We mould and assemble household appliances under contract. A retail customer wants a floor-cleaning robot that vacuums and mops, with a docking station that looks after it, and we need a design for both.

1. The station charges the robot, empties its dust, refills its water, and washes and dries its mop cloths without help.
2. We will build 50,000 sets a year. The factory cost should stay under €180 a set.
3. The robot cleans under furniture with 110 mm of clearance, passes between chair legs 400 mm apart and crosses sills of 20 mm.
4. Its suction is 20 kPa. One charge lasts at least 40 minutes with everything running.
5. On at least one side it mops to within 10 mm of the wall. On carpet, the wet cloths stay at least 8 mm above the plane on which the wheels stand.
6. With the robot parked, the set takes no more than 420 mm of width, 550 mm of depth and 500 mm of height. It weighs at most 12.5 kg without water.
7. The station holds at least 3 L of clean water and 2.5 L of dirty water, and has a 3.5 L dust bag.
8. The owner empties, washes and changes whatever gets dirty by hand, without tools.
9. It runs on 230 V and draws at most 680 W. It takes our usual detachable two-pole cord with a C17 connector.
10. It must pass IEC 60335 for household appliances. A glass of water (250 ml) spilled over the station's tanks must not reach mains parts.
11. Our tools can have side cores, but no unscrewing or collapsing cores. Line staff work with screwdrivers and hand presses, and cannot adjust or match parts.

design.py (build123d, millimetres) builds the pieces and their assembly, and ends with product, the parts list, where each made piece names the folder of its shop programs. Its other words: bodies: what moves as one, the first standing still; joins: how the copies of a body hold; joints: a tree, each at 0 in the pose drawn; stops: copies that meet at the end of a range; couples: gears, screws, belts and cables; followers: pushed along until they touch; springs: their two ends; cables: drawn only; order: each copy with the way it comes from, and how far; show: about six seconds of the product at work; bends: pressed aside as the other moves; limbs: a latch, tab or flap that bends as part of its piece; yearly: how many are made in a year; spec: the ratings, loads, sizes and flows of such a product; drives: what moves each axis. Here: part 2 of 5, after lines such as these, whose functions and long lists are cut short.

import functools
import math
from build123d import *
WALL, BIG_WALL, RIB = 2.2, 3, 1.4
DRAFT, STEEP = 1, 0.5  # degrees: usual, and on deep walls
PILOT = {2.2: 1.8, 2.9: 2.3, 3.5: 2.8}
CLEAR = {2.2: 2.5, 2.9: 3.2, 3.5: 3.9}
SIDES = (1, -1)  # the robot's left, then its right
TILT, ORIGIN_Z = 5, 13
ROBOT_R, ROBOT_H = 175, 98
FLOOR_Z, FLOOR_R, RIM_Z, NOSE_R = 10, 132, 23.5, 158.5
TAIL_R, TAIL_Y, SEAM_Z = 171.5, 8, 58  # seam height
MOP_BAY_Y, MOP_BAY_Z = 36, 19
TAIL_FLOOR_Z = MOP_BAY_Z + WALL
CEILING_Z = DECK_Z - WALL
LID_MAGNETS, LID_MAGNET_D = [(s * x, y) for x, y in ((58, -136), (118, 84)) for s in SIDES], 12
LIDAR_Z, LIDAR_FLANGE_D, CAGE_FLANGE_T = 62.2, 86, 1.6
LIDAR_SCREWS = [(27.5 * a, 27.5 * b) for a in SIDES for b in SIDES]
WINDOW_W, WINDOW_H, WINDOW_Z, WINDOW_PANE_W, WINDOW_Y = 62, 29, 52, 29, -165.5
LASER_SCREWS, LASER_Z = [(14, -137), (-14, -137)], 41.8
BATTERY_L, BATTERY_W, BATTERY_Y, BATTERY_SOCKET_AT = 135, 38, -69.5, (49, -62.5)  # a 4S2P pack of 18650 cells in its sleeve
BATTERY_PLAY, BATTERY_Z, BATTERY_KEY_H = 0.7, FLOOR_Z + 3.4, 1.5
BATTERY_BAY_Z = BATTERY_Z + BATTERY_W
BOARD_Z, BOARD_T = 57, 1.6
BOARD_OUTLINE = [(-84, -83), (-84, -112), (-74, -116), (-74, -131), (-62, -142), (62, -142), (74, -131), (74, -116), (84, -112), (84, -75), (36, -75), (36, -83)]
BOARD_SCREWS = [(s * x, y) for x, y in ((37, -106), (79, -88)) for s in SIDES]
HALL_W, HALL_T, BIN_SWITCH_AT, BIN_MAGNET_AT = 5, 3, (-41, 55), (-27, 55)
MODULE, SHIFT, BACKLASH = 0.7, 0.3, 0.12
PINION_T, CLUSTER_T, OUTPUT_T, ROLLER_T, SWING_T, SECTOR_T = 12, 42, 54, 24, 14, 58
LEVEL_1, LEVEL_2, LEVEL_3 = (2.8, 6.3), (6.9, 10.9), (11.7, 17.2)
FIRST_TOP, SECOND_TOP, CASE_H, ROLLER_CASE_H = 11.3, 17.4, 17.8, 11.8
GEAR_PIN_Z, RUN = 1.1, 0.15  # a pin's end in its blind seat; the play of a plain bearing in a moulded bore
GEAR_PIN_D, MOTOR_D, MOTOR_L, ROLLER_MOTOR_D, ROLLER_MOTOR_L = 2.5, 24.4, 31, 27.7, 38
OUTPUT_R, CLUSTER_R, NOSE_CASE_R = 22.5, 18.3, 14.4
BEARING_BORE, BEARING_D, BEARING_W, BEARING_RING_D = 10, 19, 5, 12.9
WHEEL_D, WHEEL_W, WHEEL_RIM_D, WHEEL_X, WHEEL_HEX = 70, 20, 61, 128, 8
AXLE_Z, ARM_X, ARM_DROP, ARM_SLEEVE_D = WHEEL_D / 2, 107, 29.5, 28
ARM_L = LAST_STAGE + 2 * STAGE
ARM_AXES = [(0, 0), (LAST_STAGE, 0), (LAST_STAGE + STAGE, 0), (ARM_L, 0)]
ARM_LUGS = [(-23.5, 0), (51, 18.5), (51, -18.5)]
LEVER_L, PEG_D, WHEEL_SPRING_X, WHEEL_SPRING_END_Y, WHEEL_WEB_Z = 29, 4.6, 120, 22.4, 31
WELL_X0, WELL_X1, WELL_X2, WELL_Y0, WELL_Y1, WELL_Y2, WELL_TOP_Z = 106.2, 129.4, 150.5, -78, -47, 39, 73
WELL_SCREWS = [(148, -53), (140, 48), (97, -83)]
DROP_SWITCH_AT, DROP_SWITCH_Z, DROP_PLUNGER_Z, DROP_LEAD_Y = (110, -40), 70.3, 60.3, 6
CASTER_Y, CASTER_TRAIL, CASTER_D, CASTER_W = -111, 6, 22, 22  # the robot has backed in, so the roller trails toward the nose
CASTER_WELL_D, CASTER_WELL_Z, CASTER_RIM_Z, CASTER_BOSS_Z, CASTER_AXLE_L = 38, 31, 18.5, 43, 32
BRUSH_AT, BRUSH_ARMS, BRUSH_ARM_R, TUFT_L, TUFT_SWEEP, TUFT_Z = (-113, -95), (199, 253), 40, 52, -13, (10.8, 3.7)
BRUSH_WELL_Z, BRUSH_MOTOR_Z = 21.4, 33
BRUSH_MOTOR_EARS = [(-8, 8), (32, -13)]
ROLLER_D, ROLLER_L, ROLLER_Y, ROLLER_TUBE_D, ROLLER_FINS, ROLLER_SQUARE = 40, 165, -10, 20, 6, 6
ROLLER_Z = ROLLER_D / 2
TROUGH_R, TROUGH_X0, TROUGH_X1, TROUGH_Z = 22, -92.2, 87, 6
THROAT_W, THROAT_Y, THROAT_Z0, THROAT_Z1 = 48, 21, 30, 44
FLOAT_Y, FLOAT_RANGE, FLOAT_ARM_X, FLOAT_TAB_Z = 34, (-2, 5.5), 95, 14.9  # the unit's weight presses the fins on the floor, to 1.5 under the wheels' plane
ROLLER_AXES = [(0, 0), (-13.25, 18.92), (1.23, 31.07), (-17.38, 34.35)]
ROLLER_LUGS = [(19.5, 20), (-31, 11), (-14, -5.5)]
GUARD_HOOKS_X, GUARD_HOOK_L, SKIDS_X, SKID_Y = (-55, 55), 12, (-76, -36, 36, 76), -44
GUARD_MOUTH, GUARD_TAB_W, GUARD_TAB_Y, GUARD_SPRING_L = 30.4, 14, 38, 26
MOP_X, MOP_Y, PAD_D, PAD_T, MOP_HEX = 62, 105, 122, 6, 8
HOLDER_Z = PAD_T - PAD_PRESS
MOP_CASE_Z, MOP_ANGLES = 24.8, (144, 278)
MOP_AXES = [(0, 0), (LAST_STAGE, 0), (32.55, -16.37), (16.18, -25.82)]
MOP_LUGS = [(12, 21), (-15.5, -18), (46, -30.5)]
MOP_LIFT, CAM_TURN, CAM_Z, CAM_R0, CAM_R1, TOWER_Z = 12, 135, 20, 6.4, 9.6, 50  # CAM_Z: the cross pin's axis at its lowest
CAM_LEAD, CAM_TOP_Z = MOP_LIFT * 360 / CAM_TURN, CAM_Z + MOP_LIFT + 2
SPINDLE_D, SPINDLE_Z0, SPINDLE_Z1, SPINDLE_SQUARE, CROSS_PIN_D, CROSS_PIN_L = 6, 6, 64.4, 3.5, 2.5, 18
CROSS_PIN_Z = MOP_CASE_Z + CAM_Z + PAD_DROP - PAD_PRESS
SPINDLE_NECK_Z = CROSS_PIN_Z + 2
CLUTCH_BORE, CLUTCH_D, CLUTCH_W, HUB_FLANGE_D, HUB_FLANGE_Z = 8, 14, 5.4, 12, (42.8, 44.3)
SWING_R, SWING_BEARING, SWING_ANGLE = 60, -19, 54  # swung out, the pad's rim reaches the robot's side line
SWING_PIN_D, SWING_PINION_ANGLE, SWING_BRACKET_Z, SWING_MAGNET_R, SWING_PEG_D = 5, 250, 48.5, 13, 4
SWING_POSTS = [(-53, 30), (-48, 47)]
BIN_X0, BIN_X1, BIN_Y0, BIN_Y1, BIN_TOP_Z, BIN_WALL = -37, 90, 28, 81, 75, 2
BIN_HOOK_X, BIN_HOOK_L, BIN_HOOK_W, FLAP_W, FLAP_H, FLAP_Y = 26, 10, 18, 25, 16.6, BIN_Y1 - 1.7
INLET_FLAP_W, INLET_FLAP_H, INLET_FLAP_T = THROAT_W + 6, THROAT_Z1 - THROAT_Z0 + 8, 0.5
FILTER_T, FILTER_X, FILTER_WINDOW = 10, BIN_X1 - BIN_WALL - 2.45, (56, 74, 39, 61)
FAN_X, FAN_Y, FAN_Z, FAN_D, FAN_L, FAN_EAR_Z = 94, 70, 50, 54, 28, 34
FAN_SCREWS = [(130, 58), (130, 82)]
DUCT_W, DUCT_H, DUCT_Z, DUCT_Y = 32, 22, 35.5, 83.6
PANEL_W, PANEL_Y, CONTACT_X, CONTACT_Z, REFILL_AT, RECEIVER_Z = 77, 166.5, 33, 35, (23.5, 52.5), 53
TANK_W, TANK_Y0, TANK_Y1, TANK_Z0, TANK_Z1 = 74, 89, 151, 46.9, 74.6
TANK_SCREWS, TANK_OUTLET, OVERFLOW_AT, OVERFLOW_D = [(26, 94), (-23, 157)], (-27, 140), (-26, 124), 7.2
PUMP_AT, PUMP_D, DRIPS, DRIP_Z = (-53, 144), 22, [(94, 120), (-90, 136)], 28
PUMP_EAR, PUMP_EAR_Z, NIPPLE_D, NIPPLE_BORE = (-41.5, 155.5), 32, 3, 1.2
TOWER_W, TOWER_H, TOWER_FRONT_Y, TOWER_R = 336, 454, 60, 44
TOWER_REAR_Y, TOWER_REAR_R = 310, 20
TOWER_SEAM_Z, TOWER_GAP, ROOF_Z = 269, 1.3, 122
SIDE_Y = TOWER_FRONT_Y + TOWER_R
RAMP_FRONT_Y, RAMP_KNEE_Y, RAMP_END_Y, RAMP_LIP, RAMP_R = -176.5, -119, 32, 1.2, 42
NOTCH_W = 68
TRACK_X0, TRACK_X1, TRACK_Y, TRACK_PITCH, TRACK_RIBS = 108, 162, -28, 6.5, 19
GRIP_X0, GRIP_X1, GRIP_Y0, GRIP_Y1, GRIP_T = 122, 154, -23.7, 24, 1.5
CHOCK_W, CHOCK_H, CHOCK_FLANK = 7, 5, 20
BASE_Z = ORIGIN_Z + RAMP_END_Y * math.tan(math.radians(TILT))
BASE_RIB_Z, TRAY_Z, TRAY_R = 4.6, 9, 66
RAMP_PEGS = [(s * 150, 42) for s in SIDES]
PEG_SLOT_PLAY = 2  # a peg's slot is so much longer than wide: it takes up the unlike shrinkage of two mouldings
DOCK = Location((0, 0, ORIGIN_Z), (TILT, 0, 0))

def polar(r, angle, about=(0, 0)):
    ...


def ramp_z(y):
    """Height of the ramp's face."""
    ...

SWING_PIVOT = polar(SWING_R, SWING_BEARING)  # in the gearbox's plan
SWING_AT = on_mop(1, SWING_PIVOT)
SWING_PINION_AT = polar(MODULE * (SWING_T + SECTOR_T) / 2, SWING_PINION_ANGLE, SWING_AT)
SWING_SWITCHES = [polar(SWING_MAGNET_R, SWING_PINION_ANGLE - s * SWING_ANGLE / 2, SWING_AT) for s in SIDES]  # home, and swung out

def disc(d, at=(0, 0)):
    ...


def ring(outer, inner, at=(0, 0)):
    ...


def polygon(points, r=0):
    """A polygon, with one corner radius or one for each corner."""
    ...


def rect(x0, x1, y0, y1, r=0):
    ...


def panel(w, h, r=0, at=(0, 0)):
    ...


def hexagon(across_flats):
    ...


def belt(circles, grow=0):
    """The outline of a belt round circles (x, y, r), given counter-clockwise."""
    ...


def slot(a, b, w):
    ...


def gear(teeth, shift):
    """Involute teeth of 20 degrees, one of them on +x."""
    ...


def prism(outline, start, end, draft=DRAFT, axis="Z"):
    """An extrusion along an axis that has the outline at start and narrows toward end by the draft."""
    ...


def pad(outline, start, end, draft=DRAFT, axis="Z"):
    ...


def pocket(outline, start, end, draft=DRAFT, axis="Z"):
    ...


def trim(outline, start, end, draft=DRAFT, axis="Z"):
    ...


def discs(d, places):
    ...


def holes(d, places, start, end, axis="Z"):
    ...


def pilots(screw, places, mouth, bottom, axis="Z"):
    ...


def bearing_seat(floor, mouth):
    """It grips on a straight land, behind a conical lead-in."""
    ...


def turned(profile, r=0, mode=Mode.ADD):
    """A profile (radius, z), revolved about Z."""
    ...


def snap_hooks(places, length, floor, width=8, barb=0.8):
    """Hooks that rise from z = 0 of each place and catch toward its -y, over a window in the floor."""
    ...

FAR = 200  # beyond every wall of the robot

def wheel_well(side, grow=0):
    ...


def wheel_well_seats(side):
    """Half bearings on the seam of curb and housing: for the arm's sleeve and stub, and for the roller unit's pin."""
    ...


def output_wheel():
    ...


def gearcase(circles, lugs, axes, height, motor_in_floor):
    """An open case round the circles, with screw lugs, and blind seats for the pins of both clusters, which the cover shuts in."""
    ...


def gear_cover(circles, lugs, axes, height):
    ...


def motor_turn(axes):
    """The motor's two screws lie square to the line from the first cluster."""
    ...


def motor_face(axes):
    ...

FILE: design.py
def motor_screws(axes):
    return [polar(motor_face(axes)[1] / 2, motor_turn(axes) + s * 90, axes[3]) for s in SIDES]


def motor_seat(axes, z0, z1):
    holes(motor_face(axes)[0] + 0.1, [axes[3]], z0, z1)
    holes(2.8, motor_screws(axes), z0, z1)


# ---------------------------------------------------------------- Robot: wheel modules

ARM_CIRCLES = [(0, 0, OUTPUT_R), (*ARM_AXES[2], CLUSTER_R), (ARM_L, 0, NOSE_CASE_R), (*ARM_AXES[2], CLUSTER_R)]
BEARING_Z = CASE_H + 0.3


@functools.cache
def make_wheel_arm():
    with BuildPart() as p:
        gearcase(ARM_CIRCLES, ARM_LUGS, ARM_AXES, CASE_H, True)
        pad(disc(10), WALL, LEVEL_1[1] + 0.2)
        pocket(disc(6.05), WALL, CASE_H, -STEEP)
        pad(ring(ARM_SLEEVE_D, MOTOR_D + 0.4, ARM_AXES[3]), 0, -3.6)  # sleeve round the motor: the arm's inner journal
        pilots(2.2, ARM_LUGS, CASE_H, CASE_H - 8.2)
    return p.part


def make_arm_cover(side):
    top, pivot, peg = CASE_H + WALL, ARM_AXES[3], (ARM_L, -side * LEVER_L)
    with BuildPart() as p:
        gear_cover(ARM_CIRCLES, ARM_LUGS, ARM_AXES, CASE_H)
        pad(slot((ARM_L, -side * 8), peg, 8), CASE_H, top, 0)
        pad(disc(PEG_D, peg), CASE_H, 0, STEEP)  # for the spring's hook, which the housing's wall keeps on; it presses the drop switch
        pad(disc(11, pivot), top, WELL_X1 - ARM_X - 0.2, 0)
        pad(disc(8.05, pivot), top, top + 6, STEEP)
        pocket(disc(4, pivot), top + 6, top)
        pad(disc(BEARING_D + 4.4), top, BEARING_Z + BEARING_W + 1.6)
        bearing_seat(BEARING_Z + BEARING_W, CASE_H)
        holes(16, [(0, 0)], CASE_H, CASE_H + 10)
    return p.part


@functools.cache
def make_wheel_gear():
    with BuildPart() as p:
        output_wheel()
        pad(disc(6.05), LEVEL_3[0], WALL + 0.2, STEEP)
        pad(disc(12.6), LEVEL_3[1], BEARING_Z, 0)
        pad(disc(BEARING_BORE + 0.08), BEARING_Z, BEARING_Z + BEARING_W, 0)
        pad(hexagon(WHEEL_HEX), BEARING_Z + BEARING_W, WHEEL_WEB_Z, STEEP)
        pilots(2.9, [(0, 0)], WHEEL_WEB_Z, WHEEL_WEB_Z - 9)
        pocket(disc(3.2), WALL + 0.2, WHEEL_WEB_Z - 11, STEEP)
    return p.part


@functools.cache
def make_wheel():
    z0, r, web = WHEEL_X - ARM_X, WHEEL_RIM_D / 2, WHEEL_WEB_Z
    z1 = z0 + WHEEL_W
    with BuildPart() as p:
        turned([(0, web), (r - 2.3, web), (r - 2.1, z0), (r - 0.2, z0), (r, web), (r - 0.2, z1), (r - 2.1, z1), (r - 2.3, web + WALL), (0, web + WALL)])
        pad(disc(12.6), web, BEARING_Z + BEARING_W + 0.05, STEEP)
        with PolarLocations(0, 6):
            pad(rect(5, r - 1.5, -RIB / 2, RIB / 2), web + 1, z1 - 2.5, STEEP)
        pad(ring(12, 8.4), web + 1, z1 - 1.5, STEEP)
        pocket(hexagon(WHEEL_HEX + 0.1), BEARING_Z + BEARING_W, web, STEEP)
        holes(CLEAR[2.9], [(0, 0)], web, z1)
    return p.part


@functools.cache
def make_tyre():
    z0, r, mid, lugs = WHEEL_X - ARM_X, WHEEL_RIM_D / 2, WHEEL_WEB_Z, 24
    z1 = z0 + WHEEL_W
    with BuildPart() as p:
        turned([(r - 0.2, z0), (WHEEL_D / 2 - 0.2, z0), (WHEEL_D / 2, mid), (WHEEL_D / 2 - 0.2, z1), (r - 0.2, z1), (r, mid)])
        for face, start in ((z0, 0), (z1, 180 / lugs)):
            with PolarLocations(0, lugs, start):
                pocket(rect(WHEEL_D / 2 - 1.8, WHEEL_D / 2 + 2, -1.7, 1.7), face, mid + (face - mid) / 10)
    return p.part


def make_wheel_housing(side):
    screws = [(side * x, y) for x, y in WELL_SCREWS]
    roots = [(side * 145, WELL_Y1 + 1), (side * 140, WELL_Y2 + 1), (side * (WELL_X0 - 1), WELL_Y0 + 2)]
    lever_stop, bar = -ARM_L + LEVER_L * math.sin(math.radians(ARM_DROP)) + 4, AXLE_Z + LEVER_L
    with BuildPart() as p:
        pad(wheel_well(side, WALL), AXLE_Z, WELL_TOP_Z + WALL, STEEP)
        pad(Sketch() + [slot(a, b, 7.5) for a, b in zip(screws, roots)], AXLE_Z, AXLE_Z + WALL, 0)
        pocket(wheel_well(side), AXLE_Z, WELL_TOP_Z, STEEP)
        pad(rect(side * (ARM_X + CASE_H + 0.2), side * (ARM_X + CASE_H + WALL), lever_stop, 8), AXLE_Z + OUTPUT_R, WELL_TOP_Z, -STEEP)  # both stops of the arm
        pad(rect(side * WELL_X0 - side, side * (DROP_SWITCH_AT[0] + 3), DROP_SWITCH_AT[1] - 3.5, DROP_SWITCH_AT[1] + 3.5), DROP_SWITCH_Z, WELL_TOP_Z + 1, -STEEP)
        with Locations((side * WHEEL_SPRING_X, WHEEL_SPRING_END_Y)):  # a bar between two cheeks for the spring's hook, under a window for the hooking tool
            pad(rect(-3.6, 3.6, 0, WELL_Y2 - WHEEL_SPRING_END_Y + 0.5), bar - 1.7, WELL_TOP_Z, -STEEP)
            pocket(rect(-1.7, 1.7, 3.4, WELL_Y2 - WHEEL_SPRING_END_Y - 1), bar - 1.7, WELL_TOP_Z, STEEP)
            pocket(rect(-1.9, 1.9, -6, 7), WELL_TOP_Z + WALL, bar + 1.7, STEEP)
        add(wheel_well_seats(side), mode=Mode.SUBTRACT)
        holes(CLEAR[2.9], screws, AXLE_Z, AXLE_Z + WALL)
        pocket(panel(7, 12, 0, (side * (WELL_X0 - 1.5), DROP_LEAD_Y)), WELL_TOP_Z + WALL, WELL_TOP_Z - 7, STEEP)
    return p.part


def make_drop_switch():
    with BuildPart() as p:
        pad(panel(5.8, 6.5, 0.5), DROP_SWITCH_Z, DROP_SWITCH_Z - 12.8, 0)
        pocket(panel(3.1, 3.1, 0.5, (0, DROP_PLUNGER_Z)), -3.25, 2.5, 0, "Y")
    return p.part


def make_drop_plunger():
    """The arm's peg presses it in by 1.5 over the last 3 mm of the wheel's drop."""
    with BuildPart() as p:
        pad(panel(3, 3, 0.5, (0, DROP_PLUNGER_Z)), -5.9, 0.3, 0, "Y")
    return p.part


# ---------------------------------------------------------------- Robot: caster and side brush

CASTER_CHEEK_X = CASTER_W / 2 + 0.4


def caster_axle_holes():
    return [prism(disc(2.92, (CASTER_TRAIL, CASTER_D / 2)), s * 10, s * 60, 0, "X")[0] for s in SIDES]


def make_caster_fork():
    r, rim, roof = CASTER_WELL_D / 2 - 1, CASTER_RIM_Z, CASTER_D + 1.5
    with BuildPart() as p:
        turned([(0, roof), (r - 2.2, roof), (r - 2, rim), (r, rim), (r - 0.2, roof + WALL), (4.2, roof + WALL), (4.1, CASTER_WELL_Z - 1), (0, CASTER_WELL_Z - 1)], [0, 1, 0, 0, 3, 0.5, 0, 0])
        for s in SIDES:
            pad(rect(s * CASTER_CHEEK_X, s * (CASTER_CHEEK_X + 3), CASTER_TRAIL - 5, CASTER_TRAIL + 4, 1), CASTER_D / 2 - 4, roof, -STEEP)
        holes(4.1, [(0, 0)], roof, CASTER_WELL_Z)  # for the magnet, and above it the stem, from which the fork pulls off
        add(caster_axle_holes(), mode=Mode.SUBTRACT)
    return p.part


def make_caster_roller():
    r, h = CASTER_D / 2, CASTER_W / 2
    with BuildPart() as p:
        with BuildSketch(Plane.XZ):
            with BuildLine():
                ThreePointArc((r - 3, -h + 0.6), (r, 0), (r - 3, h - 0.6))
                Polyline((r - 3, h - 0.6), (3.4, h - 0.6), (3.3, h), (1.7, h), (1.5 + RUN / 2, 0), (1.7, -h), (3.3, -h), (3.4, -h + 0.6), (r - 3, -h + 0.6))
            make_face()
        revolve(axis=Axis.Z)
        for s in SIDES:
            pocket(ring(2 * r - 8.6, 7), s * h, s * 1.1)
    return p.part


CASTER_STEM = [(0, 25.5), (1.8, 25.5), (2, 25.8), (2, CASTER_WELL_Z - 1), (3.3, CASTER_WELL_Z - 1), (3.3, CASTER_WELL_Z), (2, CASTER_WELL_Z), (2, 45.7), (1.8, 46), (0, 46)]
CASTER_GROOVE = (CASTER_BOSS_Z + 0.15, CASTER_BOSS_Z + 0.8)


def make_caster_stem():
    with BuildPart() as p:
        turned(CASTER_STEM)
        pocket(ring(5, 3.2), *CASTER_GROOVE, 0)
    return p.part


BRUSH_SOCKET_Z, BRUSH_SQUARE, BRUSH_HUB_Z = 17, 5, 14.4
TUFTS = [Rot(0, 0, angle) * Location((BRUSH_ARM_R, 0, 0), (0, 0, TUFT_SWEEP)) for angle in BRUSH_ARMS]


def make_side_brush():
    top, end, z = BRUSH_WELL_Z - 0.8, BRUSH_ARM_R + 0.8, TUFT_Z[0] + 0.7
    with BuildPart() as p:
        with BuildSketch(mode=Mode.PRIVATE) as arch:
            with BuildLine():
                for drop in (0, 2.8):
                    Line((6, top - drop), (18, top - drop))
                    TangentArc((18, top - drop), (end, z - drop), tangent=(1, 0))
                Line((end, z), (end, z - 2.8))
                Line((6, top), (6, top - 2.8))
            make_face()
        with Locations(*[Rot(0, 0, angle) for angle in BRUSH_ARMS]):
            pad(arch.sketch, -2.9, 2.9, 0, "Y")
        with Locations(*TUFTS):
            pocket(rect(0, 5, -5, 5), 0, top, 0)
        pad(disc(18), top, BRUSH_HUB_Z, 12)
        holes(8.15, [(0, 0)], BRUSH_HUB_Z, BRUSH_SOCKET_Z)  # for the magnet that clings to the shaft
        pocket(ring(14.6, 10), top, BRUSH_SOCKET_Z + 0.4, 5)
        pocket(panel(BRUSH_SQUARE + 0.15, BRUSH_SQUARE + 0.15), top, BRUSH_SOCKET_Z, STEEP)
    return p.part


def make_tuft():
    """A bundle of nylon bristles, drawn as the ramp bends it up; free, its tip hangs 6 lower and presses on the floor."""
    (root, tip), half = TUFT_Z, 0.7
    with BuildPart() as p:
        with BuildSketch(mode=Mode.PRIVATE) as side:
            with BuildLine():
                for z in (half, -half):
                    ThreePointArc((0, root + z), (TUFT_L / 2, tip + 1.5 + z), (TUFT_L, tip + z))
                Line((0, root + half), (0, root - half))
                Line((TUFT_L, tip + half), (TUFT_L, tip - half))
            make_face()
        pad(side.sketch, -5, 5, 0, "Y")
        trim(polygon([(-1, -1.9), (TUFT_L + 1, -3), (TUFT_L + 1, 3), (-1, 1.9)]), 0, 20, 0)
    return p.part


def make_brush_gearmotor():
    motor, z = (16, -9), BRUSH_MOTOR_Z
    with BuildPart() as p:
        pad(belt([(0, 0, 7), (*motor, 13)]), z - 7.5, z + 2, 0)
        pad(Sketch() + [slot(ear, near, 7) for ear, near in zip(BRUSH_MOTOR_EARS, ((0, 0), motor))], z, z + 2, 0)
        pad(disc(MOTOR_D, motor), z + 2, z + 19.5, 0)
        pad(disc(11), z - 7.5, BRUSH_WELL_Z + 0.5, 0)
        holes(7.2, [(0, 0)], 0, z - 4)
        holes(CLEAR[2.9], BRUSH_MOTOR_EARS, z, z + 2)
    return p.part


def make_brush_shaft():
    with BuildPart() as p:
        pad(disc(7.1), BRUSH_WELL_Z - 0.5, BRUSH_MOTOR_Z - 4.1, 0)
        pad(panel(BRUSH_SQUARE, BRUSH_SQUARE), BRUSH_SOCKET_Z, BRUSH_WELL_Z - 0.5, 0)
    return p.part


# ---------------------------------------------------------------- Robot: roller unit

ROLLER_CIRCLES = [(0, 0, 12), (*ROLLER_AXES[2], CLUSTER_R), (*ROLLER_AXES[3], NOSE_CASE_R), (*ROLLER_AXES[1], CLUSTER_R)]
ROLLER_CASE_SCREWS = [(ROLLER_Y + y, ROLLER_Z + z) for y, z in ROLLER_LUGS[:2]]
TROUGH_OUTER_R = TROUGH_R + WALL
FLOAT_STOP, FLOAT_STOP_Z = rect(TROUGH_X1 + 10, TROUGH_X1 + 14, -24, -14), CEILING_Z - 2.9


def trough_section(r):
    lean = (ROLLER_Z - TROUGH_Z) * math.tan(math.radians(DRAFT))
    with BuildSketch() as s:
        with BuildLine():
            ThreePointArc((ROLLER_Y - r, ROLLER_Z), (ROLLER_Y, ROLLER_Z + r), (ROLLER_Y + r, ROLLER_Z))
            Polyline((ROLLER_Y + r, ROLLER_Z), (ROLLER_Y + r + lean, TROUGH_Z), (ROLLER_Y - r - lean, TROUGH_Z), (ROLLER_Y - r, ROLLER_Z))
        make_face()
    return s.sketch


def trough(r, x0, x1):
    with BuildPart() as p:
        pad(trough_section(r), x0 - 1, x1 + 1, 0, "X")
        trim(rect(x0, x1, -FAR, FAR), TROUGH_Z, SEAM_Z, STEEP)
    return p.part


def roller_housing_holes():
    """Holes across the pull: for the two pivot pins, and for the gearcase's screws."""
    pins = [prism(disc(3.92, (FLOAT_Y, AXLE_Z)), s * (FLOAT_ARM_X - 3), s * FAR, 0, "X")[0] for s in SIDES]
    return pins + prism(discs(PILOT[2.2], ROLLER_CASE_SCREWS), TROUGH_X1 - 7, FAR, 0, "X")


def make_roller_housing():
    front, rear, catch = ROLLER_Y - TROUGH_OUTER_R, ROLLER_Y + TROUGH_OUTER_R, TROUGH_Z + GUARD_HOOK_L - 0.1
    with BuildPart() as p:
        add(trough(TROUGH_OUTER_R, TROUGH_X0, TROUGH_X1))
        pad(rect(-THROAT_W / 2 - 2.5, THROAT_W / 2 + 2.5, ROLLER_Y + 2, THROAT_Y - 1), TROUGH_Z, THROAT_Z1 + WALL, STEEP)
        pad(rect(-THROAT_W / 2 - 8, THROAT_W / 2 + 8, THROAT_Y - 2.4, THROAT_Y + 0.3), TROUGH_Z, THROAT_Z1 + 8, STEEP)
        for s in SIDES:
            x = s * FLOAT_ARM_X
            pad(polygon([(s * 72, rear - 6), (s * 78, rear - 6), (x + s * 3, 19), (x + s * 3, FLOAT_Y - 4.5), (s * 103.6, FLOAT_Y - 4.5), (s * 103.6, FLOAT_Y + 4.5), (x, FLOAT_Y + 4.5), (x, 21)][::s]), TROUGH_Z, AXLE_Z + 4.5, STEEP)
            pad(rect(s * 20, s * 30, front - 9.5, front + 1.5, 1), TROUGH_Z, FLOAT_TAB_Z + 2.6)  # lower stop
        for (y, z), root in zip(ROLLER_CASE_SCREWS, (ROLLER_Y + 10, front + 4)):
            pad(rect(TROUGH_X1 - 5, TROUGH_X1, root, y + math.copysign(3.4, y)), TROUGH_Z, z + 3.2, STEEP)
        for x in GUARD_HOOKS_X:
            pad(rect(x - 5, x + 5, front - 1.3, rear + 1.3), TROUGH_Z, catch)
            pocket(polygon([(front - 2, catch - 1.4), (front - 0.6, catch), (front - 2, catch)]), x - 6, x + 6, 0, "X")  # the front hooks pull off this slope

        add(trough(TROUGH_R, TROUGH_X0 + WALL, TROUGH_X1 - WALL), mode=Mode.SUBTRACT)
        pocket(rect(-THROAT_W / 2 - 0.3, THROAT_W / 2 + 0.3, ROLLER_Y + 4.2, FAR), TROUGH_Z, THROAT_Z1, STEEP)
        pocket(rect(60, FAR, THROAT_Y - 0.5, FAR) + rect(-FAR, -60, THROAT_Y - 0.5, FAR), TROUGH_Z, AXLE_Z - 4.5, STEEP)
        pocket(rect(-40, 40, front - 0.3, -FAR) + rect(70, FAR, front - 1, -FAR), TROUGH_Z, FLOAT_TAB_Z)
        pocket(rect(70, FAR, front - 3, -FAR), FLOAT_TAB_Z, 26)
        pocket(polygon([(ROLLER_Y - 6.9, TROUGH_Z), (ROLLER_Y + 6.9, TROUGH_Z), (ROLLER_Y + 6.6, ROLLER_Z + 6.6), (ROLLER_Y - 6.6, ROLLER_Z + 6.6)], [0, 0, 6.4, 6.4]), -FAR, FAR, 0, "X")
        add(roller_housing_holes(), mode=Mode.SUBTRACT)
    return p.part


def make_roller_case():
    with BuildPart() as p:
        gearcase(ROLLER_CIRCLES, ROLLER_LUGS, ROLLER_AXES, ROLLER_CASE_H, True)
        pad(disc(14.6), WALL, LEVEL_2[0] - 0.1)
        pocket(disc(11.12), 0, ROLLER_CASE_H, -STEEP)
        pocket(discs(CLEAR[2.2] + 0.2, ROLLER_LUGS[:2]), ROLLER_CASE_H, 0, STEEP)
        pilots(2.2, ROLLER_LUGS[2:], ROLLER_CASE_H, ROLLER_CASE_H - 8.2)
    return p.part


def make_roller_cover():
    with BuildPart() as p:
        gear_cover(ROLLER_CIRCLES, ROLLER_LUGS, ROLLER_AXES, ROLLER_CASE_H)
        pad(discs(8, [(0, 0)]) + disc(5.4, ROLLER_AXES[1]), ROLLER_CASE_H, LEVEL_2[1] + 0.1, 0)
        holes(5.15, [(0, 0)], 0, CASE_H)
        pocket(disc(GEAR_PIN_D + 0.05, ROLLER_AXES[1]), ROLLER_CASE_H + 1.4, 0, -STEEP)
    return p.part


def make_roller_gear():
    with BuildPart() as p:
        pad(gear(ROLLER_T, SHIFT), *LEVEL_2, 0)
        pad(disc(11.1), LEVEL_2[0], -2.5, STEEP)
        pad(disc(5), LEVEL_2[1], ROLLER_CASE_H + WALL, 0)
        pocket(panel(ROLLER_SQUARE + 0.25, ROLLER_SQUARE + 0.25), -2.5, LEVEL_2[0] + 1, STEEP)
    return p.part


ROLLER_TUBE_L, ROLLER_TUBE_WALL = ROLLER_L - 3, 1.5


def make_roller_tube():
    with BuildPart() as p:
        pad(ring(ROLLER_TUBE_D, ROLLER_TUBE_D - 2 * ROLLER_TUBE_WALL), -ROLLER_TUBE_L / 2, ROLLER_TUBE_L / 2, 0)
    return p.part


def make_roller_sleeve():
    """Rubber fins in a V, which sweep toward the throat."""
    with BuildPart() as p:
        with BuildSketch(mode=Mode.PRIVATE) as fin:
            add(rect(ROLLER_TUBE_D / 2 + 0.7, ROLLER_D / 2 - 0.05, -0.8, 0.8))
        half = Solid.extrude_linear_with_rotation(fin.sketch.face(), (0, 0, 0), (0, 0, ROLLER_TUBE_L / 2 - 0.5), 50)
        pad(ring(ROLLER_TUBE_D + 3, ROLLER_TUBE_D), -ROLLER_TUBE_L / 2, ROLLER_TUBE_L / 2, 0)
        with PolarLocations(0, ROLLER_FINS, 5):
            add([half, half.mirror(Plane.XY)])
    return p.part


def make_roller_plug(driven):
    """The roller's end: a square for the gear, or a journal for the cap. The flange keeps hair off both."""
    bore = ROLLER_TUBE_D - 2 * ROLLER_TUBE_WALL
    with BuildPart() as p:
        pad(disc(30), -1.5, 0, 0)
        pad(disc(bore - 0.04), -1.5, -11, STEEP)
        pad(panel(ROLLER_SQUARE, ROLLER_SQUARE, 0.6) if driven else disc(6), 0, 7.5, STEEP)
        pocket(disc(bore - 4), -11, -2.2)
        pocket(disc(2.6), -2.2, 5.5)
    return p.part


def make_roller_cap():
    length = -ROLLER_L / 2 - TROUGH_X0
    with BuildPart() as p:
        pad(disc(13.1), length, 0.2, STEEP)
        pocket(disc(6.2), 0.2, length - 1.7, STEEP)
    return p.part


GUARD_Z, GUARD_REAR_Y = TROUGH_Z - 0.05 - WALL, ROLLER_Y + TROUGH_OUTER_R + 1.3

def make_roller_guard():
    """Each rear hook stands on a torsion bar: a finger that pulls its tab down tips it off its catch, and the guard comes away."""
    under, top, front, rear = GUARD_Z, GUARD_Z + WALL, 2 * ROLLER_Y - GUARD_REAR_Y, GUARD_REAR_Y
    chute = [(ROLLER_Y + 15.5, top - 1), (ROLLER_Y + 21.5, 13), (THROAT_Y - 6, THROAT_Z0 - 2), (THROAT_Y, THROAT_Z0), (THROAT_Y, THROAT_Z0 - 2.4), (THROAT_Y - 4.4, THROAT_Z0 - 3.8), (ROLLER_Y + 23.6, 12.2), (ROLLER_Y + 18.3, top - 1)]
    with BuildPart() as p:
        pad(rect(TROUGH_X0 - 2.6, TROUGH_X1 - 0.3, front - 1.8, rear + 1.8, 2), top, under, 0)
        pad(rect(-THROAT_W / 2, THROAT_W / 2, ROLLER_Y + 10, THROAT_Y), under, THROAT_Z0, STEEP)
        pocket(polygon([(ROLLER_Y, top), (ROLLER_Y + 16, top), *chute[1:4], (THROAT_Y + 1, THROAT_Z0), (THROAT_Y + 1, SEAM_Z), (ROLLER_Y, SEAM_Z)]), -THROAT_W / 2 - 1, THROAT_W / 2 + 1, 0, "X")
        pocket(polygon([(ROLLER_Y + 18.2, under), (FAR, under), (FAR, chute[4][1]), *chute[4:7]]), -THROAT_W / 2 - 0.5, THROAT_W / 2 + 0.5, 0, "X")
        pad(rect(TROUGH_X0 - 2.3, TROUGH_X0 - 0.1, ROLLER_Y - 5, ROLLER_Y + 5), top, ROLLER_Z + 2, STEEP)  # keeps the cap in
        pad(rect(TROUGH_X0 - 1, TROUGH_X0 + 7, ROLLER_Y - 1.1, ROLLER_Y + 1.1), top, ROLLER_Z - 6.6, STEEP)  # and up
        for x in SKIDS_X:  # a sill's edge lifts the unit on these
            pad(rect(x - 1.1, x + 1.1, SKID_Y, front - 0.4), under, FLOOR_Z + 2.4, STEEP)
            pocket(polygon([(front - 1.8, under), (SKID_Y - 1, FLOOR_Z + 1), (SKID_Y - 1, under)]), x - 2, x + 2, 0, "X")
        pocket(panel(ROLLER_L + 2, GUARD_MOUTH, 1, (0, ROLLER_Y)), top, under, 0)
        snap_hooks([Location((x, y, top), (0, 0, turn)) for x in GUARD_HOOKS_X for y, turn in ((front, 180), (rear, 0))], GUARD_HOOK_L, WALL)
        for x in GUARD_HOOKS_X:
            pocket(rect(x - GUARD_SPRING_L / 2, x + GUARD_SPRING_L / 2, rear - 1.6, rear - 0.3), top, under, 0)
            pad(rect(x - GUARD_TAB_W / 2, x + GUARD_TAB_W / 2, rear + 1, GUARD_TAB_Y, [0, 0, 3, 3]), top, under, 0)
    return p.part


LIP_Y = ROLLER_Y + GUARD_MOUTH / 2
ROLLER_LIP = [(LIP_Y + 6, GUARD_Z), (LIP_Y, GUARD_Z), (LIP_Y - 2.6, 0.5), (LIP_Y - 2.1, 0.1), (LIP_Y + 0.4, GUARD_Z - 1), (LIP_Y + 6, GUARD_Z - 1)]


def make_roller_lip():
    """A rubber blade behind the roller: it closes the mouth to the floor and throws grit back into the fins."""
    with BuildPart() as p:
        pad(polygon(ROLLER_LIP), -ROLLER_L / 2, ROLLER_L / 2, 0, "X")
    return p.part


def make_foam_frame(w, h, border, thickness):
    """A die-cut seal round an opening."""
    with BuildPart() as p:
        pad(panel(w + 2 * border, h + 2 * border, 2) - panel(w, h, 1), 0, thickness, 0)
    return p.part


# ---------------------------------------------------------------- Robot: mop drives

MOP_CIRCLES = [(0, 0, OUTPUT_R), (*MOP_AXES[3], NOSE_CASE_R), (*MOP_AXES[2], CLUSTER_R), (*MOP_AXES[1], CLUSTER_R)]
MOP_BEARING_Z, MOP_SEAL_Z, MOP_SEAL_D = 1.4, -1.6, 12


@functools.cache
def make_mop_case():
    with BuildPart() as p:
        pad(slot(polar(SWING_R - 14, SWING_BEARING), SWING_PIVOT, 3) + disc(9.6, SWING_PIVOT), CASE_H, 0)
        gearcase(MOP_CIRCLES, MOP_LUGS, MOP_AXES, CASE_H, False)
        pad(disc(BEARING_D + 4.2), WALL, MOP_BEARING_Z + BEARING_W)
        pad(disc(16), 0, MOP_SEAL_Z - 1.2)
        bearing_seat(MOP_BEARING_Z, MOP_BEARING_Z + BEARING_W)
        holes(14, [(0, 0)], MOP_BEARING_Z - 0.3, CASE_H)
        holes(MOP_SEAL_D - 0.15, [(0, 0)], MOP_SEAL_Z, CASE_H)
        holes(7, [(0, 0)], -5, CASE_H)
        pocket(disc(SWING_PIN_D + RUN, SWING_PIVOT), 0, CASE_H, -STEEP)
        pilots(2.2, MOP_LUGS, CASE_H, CASE_H - 8.2)
        pilots(2.2, MOP_LUGS, 0, 8.2)
    return p.part


SECTOR_TOP_Z = CASE_H + WALL + 1.6
SWING_MAGNET_AT = polar(SWING_MAGNET_R, SWING_PINION_ANGLE - SWING_ANGLE / 2 - MOP_ANGLES[1], SWING_PIVOT)


def make_mop_cover(swings):
    """The tower guides the cam and holds the one-way clutch. The right cover carries the sector that swings the gearbox."""
    top, pivot, shoulder, seat = CASE_H + WALL, SWING_PIVOT, CAM_TOP_Z + 1, TOWER_Z - CLUTCH_W
    with BuildPart() as p:
        gear_cover(MOP_CIRCLES, MOP_LUGS, MOP_AXES, CASE_H)
        if swings:
            first, pitch = SWING_PINION_ANGLE - MOP_ANGLES[1], 360 / SECTOR_T
            gaps = [(angle // pitch + 0.5) * pitch for angle in (first - SWING_ANGLE - 7, first - SWING_ANGLE / 2, first + 8)]
            wedge = polygon([pivot] + [polar(30, angle, pivot) for angle in gaps])
            pad((Pos(*pivot) * gear(SECTOR_T, -SHIFT) & wedge) + slot(polar(SWING_R - 12, SWING_BEARING), pivot, 12), CASE_H, SECTOR_TOP_Z, 0)
            pad(disc(9, pivot), top, SWING_BRACKET_Z - MOP_CASE_Z - 0.2, 0)
            pocket(disc(SWING_PIN_D + RUN, pivot), CASE_H, TOWER_Z, -STEEP)
            holes(4.1, [SWING_MAGNET_AT], SECTOR_TOP_Z, SECTOR_TOP_Z - 2)
        pad(disc(2 * CAM_R1 + 4.4), top, shoulder + 2, STEEP)
        pad(disc(CLUTCH_D + 4.6), shoulder + 2, TOWER_Z + 2, STEEP)
        pocket(disc(2 * CAM_R1 + 0.25), CASE_H, shoulder, STEEP)
        holes(CLUTCH_D - 0.08, [(0, 0)], TOWER_Z, seat)
        pocket(disc(CLUTCH_D - 0.08), seat, shoulder, -2)
        motor_seat(MOP_AXES, CASE_H, top)
    return p.part


def make_mop_gear(hand):
    """The output gear, with two helical ramps between two posts. Forward, the posts drive both ends of the cross pin, and the pad floats on its spring.
    In reverse the one-way clutch holds the spindle: the pin climbs the ramps until it meets the posts' backs, and the rise in current stops the motor."""
    lead_in, r, post = 20, CROSS_PIN_D / 2, 180 - CAM_TURN
    with BuildPart() as p:
        pad(ring(2 * CAM_R1, 2 * CAM_R0), LEVEL_3[1], CAM_TOP_Z, STEEP)
        under_pin = lambda radius: CAM_Z - CAM_LEAD * lead_in / 360 - r * math.hypot(1, CAM_LEAD / (2 * math.pi * radius))
        rails = [Edge.make_helix(CAM_LEAD, CAM_LEAD * (CAM_TURN + 2 * lead_in) / 360, radius, (0, 0, under_pin(radius))).rotate(Axis.Z, -lead_in) for radius in (CAM_R0 - 0.4, CAM_R1 + 0.4)]
        above = Solid.extrude(Face.make_surface_from_curves(*rails), (0, 0, 2 * MOP_LIFT))
        apex = polar(r / math.sin(math.radians(post / 2)), -post / 2)
        posts = [Rot(0, 0, turn) * solid for turn in (0, 180) for solid in prism(polygon([apex, polar(20, -post, apex), polar(20, 0, apex)]), LEVEL_3[1] - 2, CAM_TOP_Z + 30, STEEP)]
        with PolarLocations(0, 2):
            add(above.cut(*posts), mode=Mode.SUBTRACT)
        if hand < 0:
            mirror(about=Plane.XZ, mode=Mode.REPLACE)
        output_wheel()
        pad(disc(12.6), LEVEL_3[0], MOP_BEARING_Z + BEARING_W, STEEP)
        pad(disc(BEARING_BORE + 0.08), MOP_BEARING_Z + BEARING_W, MOP_BEARING_Z, 0)
        pocket(disc(SPINDLE_D + RUN), MOP_BEARING_Z, CAM_Z, -STEEP)
    return p.part


def make_shaft_seal():
    r, lip = MOP_SEAL_D / 2, SPINDLE_D / 2 - 0.15
    with BuildPart() as p:
        turned([(r, 0), (r, 2), (lip + 1, 2), (lip, 0.5), (lip + 0.4, 0.25), (lip + 1.3, 1.3), (r - 0.9, 1.3), (r - 0.9, 0)])
    return p.part


def make_clutch_hub(stock=0):
    """It turns with the spindle, whose square slides in it, and runs in the one-way clutch. The pad's spring bears on its flange from below and turns with it."""
    with BuildPart() as p:
        pad(disc(CLUTCH_BORE), CAM_TOP_Z + 0.1, HUB_FLANGE_Z[0], 0)
        pad(disc(HUB_FLANGE_D), *HUB_FLANGE_Z, 0)
        pad(disc(CLUTCH_BORE + 2 * stock), HUB_FLANGE_Z[1], TOWER_Z, 0)
        pocket(panel(SPINDLE_SQUARE + 0.2, SPINDLE_SQUARE + 0.2, 0.3), CAM_TOP_Z, TOWER_Z, 0)
    return p.part


SPINDLE_HEAD_H = 5


@functools.cache
def make_spindle():
    with BuildPart() as p:
        pad(hexagon(MOP_HEX), SPINDLE_Z0, SPINDLE_Z0 + SPINDLE_HEAD_H, 0)
        pad(disc(SPINDLE_D), SPINDLE_Z0, SPINDLE_NECK_Z, 0)
        pad(panel(SPINDLE_SQUARE, SPINDLE_SQUARE), SPINDLE_NECK_Z, SPINDLE_Z1, 0)
        turned([(SPINDLE_D, SPINDLE_Z1), (SPINDLE_SQUARE / 2, SPINDLE_Z1), (SPINDLE_D, SPINDLE_Z1 - SPINDLE_D + SPINDLE_SQUARE / 2)], mode=Mode.SUBTRACT)
        holes(CROSS_PIN_D - 0.02, [(0, CROSS_PIN_Z)], -SPINDLE_D, SPINDLE_D, "X")
    return p.part


@functools.cache
def make_mop_holder():
    r = PAD_D / 2 - 4
    with BuildPart() as p:
        turned([(0, 2.5), (15, 2.5), (15.2, HOLDER_Z), (r, HOLDER_Z), (r - 0.1, HOLDER_Z + 3), (r - 1.6, HOLDER_Z + 3), (r - 1.7, HOLDER_Z + 1.8), (13.4, HOLDER_Z + 1.8), (13.2, 4.3), (7.3, 4.3), (7.1, 11.5), (0, 11.5)])
        with PolarLocations(0, 6):
            pad(rect(6.5, r - 1, -RIB / 2, RIB / 2), HOLDER_Z + 3, HOLDER_Z + 0.5, -DRAFT)
            pad(rect(6.5, 14, -RIB / 2, RIB / 2), HOLDER_Z + 3, 3, -DRAFT)
        holes(22, [polar(38, 30 + 60 * k) for k in range(6)], HOLDER_Z, HOLDER_Z + 3)  # water drips through to the pad
        pocket(hexagon(MOP_HEX + 0.25), 11.5, SPINDLE_Z0, STEEP)
        holes(8.15, [(0, 0)], SPINDLE_Z0, SPINDLE_Z0 - 2)
    return p.part


@functools.cache
def make_mop_pad():
    with BuildPart() as p:
        pad(ring(PAD_D, 32), 0, PAD_T, 0)
    return p.part


SWING_MOTOR_Z = SWING_BRACKET_Z + WALL
SWING_MOTOR_SCREWS = [(SWING_PINION_AT[0] + s * 4.5, SWING_PINION_AT[1]) for s in SIDES]


def make_swing_bracket():
    with BuildPart() as p:
        pad(belt([(*SWING_PINION_AT, 8.5), (*SWING_POSTS[0], 5), (*SWING_POSTS[1], 5), (*SWING_AT, 6), (*SWING_SWITCHES[0], 4.5)]), SWING_BRACKET_Z, SWING_MOTOR_Z, 0)
        pad(disc(9, SWING_AT), SWING_MOTOR_Z, SWING_MOTOR_Z + 3)
        holes(SWING_PIN_D + 0.1, [SWING_AT], SWING_BRACKET_Z, SWING_MOTOR_Z + 1.6)
        holes(CLEAR[2.9], SWING_POSTS, SWING_BRACKET_Z, SWING_MOTOR_Z)
        holes(4.1, [SWING_PINION_AT], SWING_BRACKET_Z, SWING_MOTOR_Z)
        holes(1.8, SWING_MOTOR_SCREWS, SWING_BRACKET_Z, SWING_MOTOR_Z)
    return p.part


def make_swing_gearmotor():
    with BuildPart() as p:
        pad(panel(12, 10), 0, -9, 0)
        pad(disc(12) & panel(12, 10), -9, -24, 0)
        pad(disc(4), 0, 0.7, 0)
        holes(3.06, [(0, 0)], 1, -6)
        holes(1.6, [(4.5, 0), (-4.5, 0)], 0, -2.5)
    return p.part


def make_swing_shaft():
    with BuildPart() as p:
        pad(disc(3), -5.9, 9, 0)
    return p.part


SLIP_RING_D, SWING_PINION_Z = 4, (3.8, 8.7)


def make_swing_pinion():
    """It sits on a tolerance ring, which slips at twice the drive's rated torque: the pad yields to a chair leg, and the motor's gears are spared."""
    with BuildPart() as p:
        pad(gear(SWING_T, SHIFT) - disc(SLIP_RING_D), *SWING_PINION_Z, 0)
    return p.part


# ---------------------------------------------------------------- Robot: air and water


def bin_outline(inset=0):
    return rect(BIN_X0 + inset, BIN_X1 - inset, BIN_Y0 + inset, BIN_Y1 - inset, max(3 - inset, 1))


def bin_ears(grow=0):
    """The room of the lid's two hooks."""
    return rect(BIN_HOOK_X - BIN_HOOK_W / 2 - 2.5 - grow, BIN_HOOK_X + BIN_HOOK_W / 2 + 2.5 + grow, BIN_Y0 - 2.6 - grow, BIN_Y1 + 2.6 + grow, 1 + grow)


def bin_ports():
    """The inlet from the throat, the emptying port with the flap's recess, and the filter's window."""
    port, recess = prism(panel(20, 12, 2, (0, DUCT_Z - 0.8)), BIN_Y1 - 4, FAR, 0, "Y") + prism(panel(FLAP_W + 1, FLAP_H + 0.8, 2, (0, DUCT_Z)), FLAP_Y, FAR, 0, "Y")
    return (prism(rect(-THROAT_W / 2, THROAT_W / 2, THROAT_Z0, THROAT_Z1, 2), BIN_Y0 + 3, -FAR, 0, "Y")
            + [port.fuse(recess).solid()]
            + prism(rect(*FILTER_WINDOW, 2), BIN_X1 - 3, FAR, 0, "X"))


def make_bin():
    floor, x = TAIL_FLOOR_Z + BIN_WALL, FILTER_X - FILTER_T
    with BuildPart() as p:
        pad(bin_outline(), BIN_TOP_Z, TAIL_FLOOR_Z, STEEP)
        chamfer(p.edges().group_by(Axis.Z)[0], 2.1)  # leads it past the three foam seals
        pad(bin_ears(-1) & rect(-FAR, FAR, BIN_Y0 - 1, BIN_Y1 + 1), BIN_TOP_Z, BIN_TOP_Z - BIN_HOOK_L + 0.15, STEEP)  # ledges for the lid's hooks
        pocket(bin_outline(BIN_WALL), BIN_TOP_Z, floor, STEEP)
        pad(rect(x - 1.6, x - 0.42, BIN_Y0 + 1.2, BIN_Y0 + 5) + rect(x - 1.6, x - 0.42, BIN_Y1 - 5, BIN_Y1 - 1.2), BIN_TOP_Z - 5, floor, -STEEP)
        pad(rect(-FLAP_W / 2 - 2, FLAP_W / 2 + 2, FLAP_Y - 1.5, BIN_Y1 - 1.5), DUCT_Z + FLAP_H / 2 + 2, floor, -STEEP)  # backs the flap's recess
        pad(disc(LID_MAGNET_D + 2, BIN_MAGNET_AT), floor, floor + 0.8, 0)
        holes(LID_MAGNET_D + 0.2, [BIN_MAGNET_AT], TAIL_FLOOR_Z, TAIL_FLOOR_Z + 1)  # without its magnet, fan and roller stay off
        add(bin_ports(), mode=Mode.SUBTRACT)
    return p.part


def make_bin_lid():
    top, grips = BIN_TOP_Z + BIN_WALL, lambda grow: Sketch() + [panel(30 + 2 * grow, 14 + 2 * grow, 5 + grow, (24, y)) for y in (43, 65)]
    with BuildPart() as p:
        pad(bin_outline() + bin_ears(), BIN_TOP_Z, top, 0)
        snap_hooks([Location((BIN_HOOK_X, edge, BIN_TOP_Z), turn) for edge, turn in ((BIN_Y0 - 1, (180, 0, 0)), (BIN_Y1 + 1, (0, 180, 0)))], BIN_HOOK_L, BIN_WALL, BIN_HOOK_W)
        pad(bin_outline(BIN_WALL + 0.1) - bin_outline(BIN_WALL + 1.4), BIN_TOP_Z, BIN_TOP_Z - 3, STEEP)
        pad(grips(1.8), BIN_TOP_Z, top - 11, 3)
        pocket(grips(0), top, top - 9, 3)
    return p.part


def make_filter():
    x1, z0, z1 = FILTER_X, TAIL_FLOOR_Z + BIN_WALL, BIN_TOP_Z - 3.1
    with BuildPart() as p:
        pad(rect(x1 - FILTER_T, x1, BIN_Y0 + 2.7, BIN_Y1 - 2.7, 1.9), z0, z1, 0)
        with Locations(*[(0, BIN_Y0 + 8.5 + 4 * k) for k in range(10)]):
            pocket(polygon([(x1 - FILTER_T, -1.7), (x1 - 2, 0), (x1 - FILTER_T, 1.7)]), z0 + 3, z1 - 3, 0)
    return p.part


def make_emptying_flap():
    """Glued along its top edge; the robot's fan holds it shut and the station's draws it open."""
    with BuildPart() as p:
        pad(panel(FLAP_W, FLAP_H, 1.5), 0, 1.5, 0)
    return p.part


def make_inlet_flap():
    """Glued along its top edge inside the bin; the air lifts it, and it falls shut over the inlet when the fan stops."""
    with BuildPart() as p:
        pad(rect(-INLET_FLAP_W / 2, INLET_FLAP_W / 2, 0, INLET_FLAP_H, 1.5), 0, INLET_FLAP_T, 0)
    return p.part


def make_fan():
    centre = (FAN_Y, FAN_Z)
    with BuildPart() as p:
        pad(disc(FAN_D, centre) + rect(FAN_Y, FAN_Y + 33, FAN_Z - FAN_D / 2, FAN_Z - 8), FAN_X, FAN_X + 17, 0, "X")
        pad(disc(36, centre), FAN_X + 17, FAN_X + FAN_L, 0, "X")
        pad(Sketch() + [slot((FAN_X + 19, y), (x, y), 8) & rect(FAN_X + 16, FAR, 0, FAR) for x, y in FAN_SCREWS], FAN_EAR_Z, FAN_EAR_Z + 2.5, 0)
        pocket(disc(FAN_D - 4, centre) + rect(FAN_Y, FAN_Y + 34, FAN_Z - FAN_D / 2 + 2, FAN_Z - 10), FAN_X + 2, FAN_X + 15, 0, "X")
        pocket(rect(*FILTER_WINDOW, 6), FAN_X, FAN_X + 2, 0, "X")
        holes(3.06, [centre], FAN_X + 15, FAN_X + 24, "X")
        holes(CLEAR[2.9], FAN_SCREWS, FAN_EAR_Z, FAN_EAR_Z + 3)
    return p.part


def make_impeller(d, height, shaft):
    """The moving part of a bought blower: back plate on z = 0, vanes below, shaft above."""
    with BuildPart() as p:
        pad(disc(d), 0, -1.5, 0)
        pad(disc(3), 0, shaft, 0)
        with PolarLocations(0.35 * d, 9):
            pad(Rot(0, 0, 35) * panel(0.3 * d, 1), -1.5, -height, 0)
    return p.part


def make_sheet(w, h, thickness, r):
    with BuildPart() as p:
        pad(panel(w, h, r), 0, thickness, 0)
    return p.part


def make_dust_duct():
    """The duct from the bin to the tail, in one with the panel that carries contacts, receiver and refill valve."""
    bore = lambda wall: panel(DUCT_W - 2 * wall, DUCT_H - 2 * wall, 4 - wall, (0, DUCT_Z))
    inner = PANEL_Y - WALL
    with BuildPart() as p:
        pad(rect(-PANEL_W / 2, PANEL_W / 2, TAIL_FLOOR_Z, SEAM_Z - 0.1), inner, PANEL_Y, 0, "Y")
        pad(bore(0), inner, DUCT_Y, STEEP, "Y")
        pocket(bore(1.6), PANEL_Y, DUCT_Y, STEEP, "Y")
        for s in SIDES:
            pocket(panel(9, 1.2, 0, (s * CONTACT_X, CONTACT_Z + 6.6)), PANEL_Y, inner, 0, "Y")
        holes(7, [REFILL_AT], PANEL_Y, inner, "Y")
        pocket(panel(16, 6, 2, (0, RECEIVER_Z)), PANEL_Y, inner, 0, "Y")
    return p.part


def tank_outline(inset=0):
    x, y = TANK_SCREWS[0]
    corners = [(-TANK_W / 2 + inset, TANK_Y0 + inset), (x - 6 - inset, TANK_Y0 + inset), (x - 6 - inset, y + 6 + inset), (TANK_W / 2 - inset, y + 6 + inset), (TANK_W / 2 - inset, TANK_Y1 - inset), (-TANK_W / 2 + inset, TANK_Y1 - inset)]
    return polygon(corners, [4 - inset, 4 - inset, 2 + inset, 4 - inset, 4 - inset, 4 - inset])


def refill_hole():
    return prism(disc(4.15, REFILL_AT), TANK_Y1 - 2.5, FAR, 0, "Y")


def make_robot_tank():
    """The standpipe vents it. Once it is full, the refill runs down that pipe into the wash tray, so it never stands under pressure."""
    brim = TANK_Z1 - 1.5
    with BuildPart() as p:
        pad(tank_outline(), TANK_Z0, TANK_Z1, STEEP)
        pad(Sketch() + [slot((x, y), (x, y + math.copysign(7, 120 - y)), 8) for x, y in TANK_SCREWS], TANK_Z0, TANK_Z0 + WALL, 0)
        pocket(tank_outline(1.8), TANK_Z1, TANK_Z0 + 1.8, STEEP)
        pad(disc(NIPPLE_D, TANK_OUTLET), TANK_Z0 - 6, TANK_Z0, -STEEP)
        holes(NIPPLE_BORE, [TANK_OUTLET], TANK_Z0 - 6, TANK_Z0 + WALL)
        for end in (brim, MOP_BAY_Z):
            pad(disc(OVERFLOW_D, OVERFLOW_AT), TANK_Z0, end, STEEP)
        for end in (brim, MOP_BAY_Z):
            pocket(disc(OVERFLOW_D - 3.2, OVERFLOW_AT), TANK_Z0, end, -STEEP)
        holes(CLEAR[2.9], TANK_SCREWS, TANK_Z0, TANK_Z0 + WALL)
        add(refill_hole(), mode=Mode.SUBTRACT)
    return p.part


def make_robot_tank_lid():
    with BuildPart() as p:
        pad(tank_outline(0.25), TANK_Z1, TANK_Z1 + 1.8, 0)
        pad(tank_outline(1.9) - tank_outline(3.1), TANK_Z1, TANK_Z1 - 2, 0)
    return p.part


def make_block(w, d, h, r=1):
    """A small bought unit, standing on z = 0."""
    with BuildPart() as p:
        pad(panel(w, d, r), 0, h, 0)
    return p.part


def make_robot_pump():
    with BuildPart() as p:
        pad(disc(PUMP_D, PUMP_AT), TAIL_FLOOR_Z + 0.3, TAIL_FLOOR_Z + 38, 0)
        pad(slot(PUMP_AT, PUMP_EAR, 7), PUMP_EAR_Z, PUMP_EAR_Z + 2, 0)
        holes(CLEAR[2.9], [PUMP_EAR], PUMP_EAR_Z, PUMP_EAR_Z + 2)
    return p.part


def make_refill_valve():
    """Its funnel takes the station's water wherever the robot stands between the guide rollers."""
    with BuildPart() as p:
        turned([(1.2, 2.5), (2.6, 0), (5, 0), (5, 1), (3.42, 1), (3.42, 6), (2, 6), (2, 19.5), (1.7, 20), (1.2, 20)])
    return p.part


def make_flanged_unit(outline, flange, height, depth=6):
    """A sensor or socket that enters its opening up to a flange on z = 0."""
    with BuildPart() as p:
        pad(outline, 0, -depth, STEEP)
        pad(flange, 0, height, 0)
    return p.part


def make_light_gate():
    with BuildPart() as p:
        add(make_flanged_unit(panel(8.85, 4.85, 1), panel(11, 6), 10))
        pocket(panel(3.4, 8), 10, 3, 0)
    return p.part


def make_line_laser():
    """Two line lasers and the camera between them."""
    with BuildPart() as p:
        pad(rect(-28, 28, -157, -146, 1.5), LASER_Z, LASER_Z + 22, 0)
        pad(rect(-19, 19, -147, -133, 2), LASER_Z, LASER_Z + 2, 0)
        pad(discs(8, [(x, WINDOW_Z) for x in (-21, 0, 21)]), -157, -158.5, 0, "Y")
        holes(CLEAR[2.9], LASER_SCREWS, LASER_Z, LASER_Z + 2)
    return p.part


def make_lidar_base():
    with BuildPart() as p:
        pad(disc(LIDAR_FLANGE_D), 0, 2, 0)
        pad(disc(59), 2, 14, 0)
        holes(20.1, [(0, 0)], 14, 6)
        holes(CLEAR[2.9], LIDAR_SCREWS, 0, 2)
    return p.part


def make_lidar_head():
    top = ROBOT_H - LIDAR_Z - 3.6
    with BuildPart() as p:
        turned([(0, 6.1), (10, 6.1), (10, 14.3), (28, 14.3), (27.5, top), (0, top)], [0, 0, 0, 0, 1.5, 0])
        holes(7, [(-8, 26), (9, 26)], 30, 23, "X")
    return p.part


def make_battery():
    """The boss with its blade slots enters the socket's opening, so the pack goes home one way only."""
    with BuildPart() as p:
        pad(panel(BATTERY_W, BATTERY_W, 9, (BATTERY_Y, BATTERY_Z + BATTERY_W / 2)), -BATTERY_L / 2, BATTERY_L / 2, 0, "X")
        pad(panel(15.6, 5.6, 1, BATTERY_SOCKET_AT), BATTERY_BAY_Z, BATTERY_BAY_Z + BATTERY_KEY_H, 10)
    return p.part


CONTACT_T, CONTACT_W, CONTACT_H, CONTACT_TAB = 0.4, 8, 12, 7


def make_robot_contact():
    """A plate on z = 0, with a tab that passes through the panel."""
    t = CONTACT_T
    with BuildPart() as p:
        pad(polygon([(-CONTACT_H, 0), (0, 0), (0, -CONTACT_TAB), (t, -CONTACT_TAB), (t, t), (-CONTACT_H, t)], [0, t, 0, 0, 2 * t, 0]), -CONTACT_W / 2, CONTACT_W / 2, 0, "X")
    return p.part


def make_main_board():
    with BuildPart() as p:
        pad(polygon(BOARD_OUTLINE), 0, BOARD_T, 0)
        holes(3.2, BOARD_SCREWS, 0, BOARD_T)
    return p.part


# ---------------------------------------------------------------- Station

OUT = 400  # beyond every wall of the station
FLOOR_TOP_Z = TOWER_SEAM_Z + BIG_WALL  # the tank deck
COVER_INNER_Y = TOWER_REAR_Y - 0.4 - BIG_WALL


def tower_plan(inset=0):
    """The tower from above. Its sides close in toward the rear by the rear cover's draft."""
    taper = math.tan(math.radians(STEEP + 0.05))
    front, rear = TOWER_FRONT_Y + inset, TOWER_REAR_Y - inset
    half = lambda y: TOWER_W / 2 - inset - (y - SIDE_Y) * taper
    return polygon([(-half(front), front), (half(front), front), (half(rear), rear), (-half(rear), rear)], [TOWER_R - inset] * 2 + [TOWER_REAR_R - inset] * 2)


def base_plan(inset=0):
    return tower_plan(3.7 + inset) + rect(-TOWER_W / 2 + inset, TOWER_W / 2 - inset, RAMP_END_Y + 0.3 + inset, SIDE_Y - 0.5 - inset)


def ramp_plan():
    half, notch, front = TOWER_W / 2, NOTCH_W / 2, RAMP_FRONT_Y
    return polygon([(-half, front), (-notch, front), (-notch, RAMP_KNEE_Y), (notch, RAMP_KNEE_Y), (notch, front), (half, front), (half, RAMP_END_Y), (-half, RAMP_END_Y)], [RAMP_R, 22, notch - 1, notch - 1, 22, RAMP_R, 0, 0])


def peg_seats(d, pegs):
    """For two pegs far apart along x: a round hole that locates the first, and a slot for the second.."""
    located, (x, y) = pegs
    return disc(d, located) + slot((x - PEG_SLOT_PLAY / 2, y), (x + PEG_SLOT_PLAY / 2, y), d)


def above_ramp(lift, ys):
    return polygon([(y, ramp_z(y) + lift) for y in ys] + [(ys[-1], 40), (ys[0], 40)])


def make_ramp():
    ys, edge = (RAMP_FRONT_Y - 1, RAMP_KNEE_Y, RAMP_END_Y + 1), TOWER_W / 2 - 2.5
    with BuildPart() as p:
        pad(ramp_plan(), 0, BASE_Z + 3)
        pocket(above_ramp(0, ys), -edge, edge, 0, "X")
        pocket(polygon([(ys[0], RAMP_LIP - 0.2), (-135, ramp_z(-135) + 2.4), (ys[2], ramp_z(ys[2]) + 2), (ys[2], 40), (ys[0], 40)]), -OUT, OUT, 0, "X")  # curbs
        with BuildPart(mode=Mode.SUBTRACT):  # ribbed underside
            with GridLocations(41.2, 62, 8, 2):
                pad(panel(39.4, 60.2, 2, (0, -32.5)), 0, BASE_Z)
            pocket(above_ramp(-BIG_WALL, ys), -OUT, OUT, 0, "X")
        with Locations(*[(s * (TRACK_X0 + TRACK_X1) / 2, y, ramp_z(y) - 0.3) for s in SIDES for y in (TRACK_Y - TRACK_PITCH * k for k in range(TRACK_RIBS))]):
            pad(panel(TRACK_X1 - TRACK_X0, 3), 0, 1.1, 30)
        with Locations(DOCK):
            pocket(grip_outline(1, 0.25) + grip_outline(-1, 0.25), 0.1, -GRIP_T, TILT + 1)
        for x, y in RAMP_PEGS:  # tongues whose pegs drop into the base
            pad(rect(x - 7, x + 7, RAMP_END_Y - 3, y + 7, [0, 0, 6, 6]), BASE_Z - 1, BASE_Z + 2.6)
        pocket(rect(-OUT, OUT, RAMP_END_Y - 0.6, OUT), 0, BASE_Z, STEEP)
        pad(discs(4.8, RAMP_PEGS), BASE_Z, BASE_Z - 4, STEEP)
    return p.part


def grip_outline(side, grow=0):
    return rect(side * (GRIP_X0 - grow), side * (GRIP_X1 + grow), GRIP_Y0 - grow, GRIP_Y1 + grow, 1)


def make_wheel_grip():
    """The parked tyre bears on its ridge, which holds 17 N against the 12 N of slope, contacts and seals."""
    edge = -math.sqrt(CHOCK_H * (WHEEL_D - CHOCK_H))
    middle = edge + CHOCK_H * math.tan(math.radians(CHOCK_FLANK)) - CHOCK_W / 2
    with BuildPart() as p:
        pad(rect((GRIP_X0 - GRIP_X1) / 2, (GRIP_X1 - GRIP_X0) / 2, GRIP_Y0, GRIP_Y1, 1), 0, GRIP_T, 0)
        pad(panel(GRIP_X1 - GRIP_X0 - 1, CHOCK_W, 0, (0, middle)), GRIP_T, GRIP_T + CHOCK_H, CHOCK_FLANK)
    return p.part


def tray_outline(grow=0):
    return slot((-MOP_X, MOP_Y), (MOP_X, MOP_Y), 2 * (TRAY_R + grow))
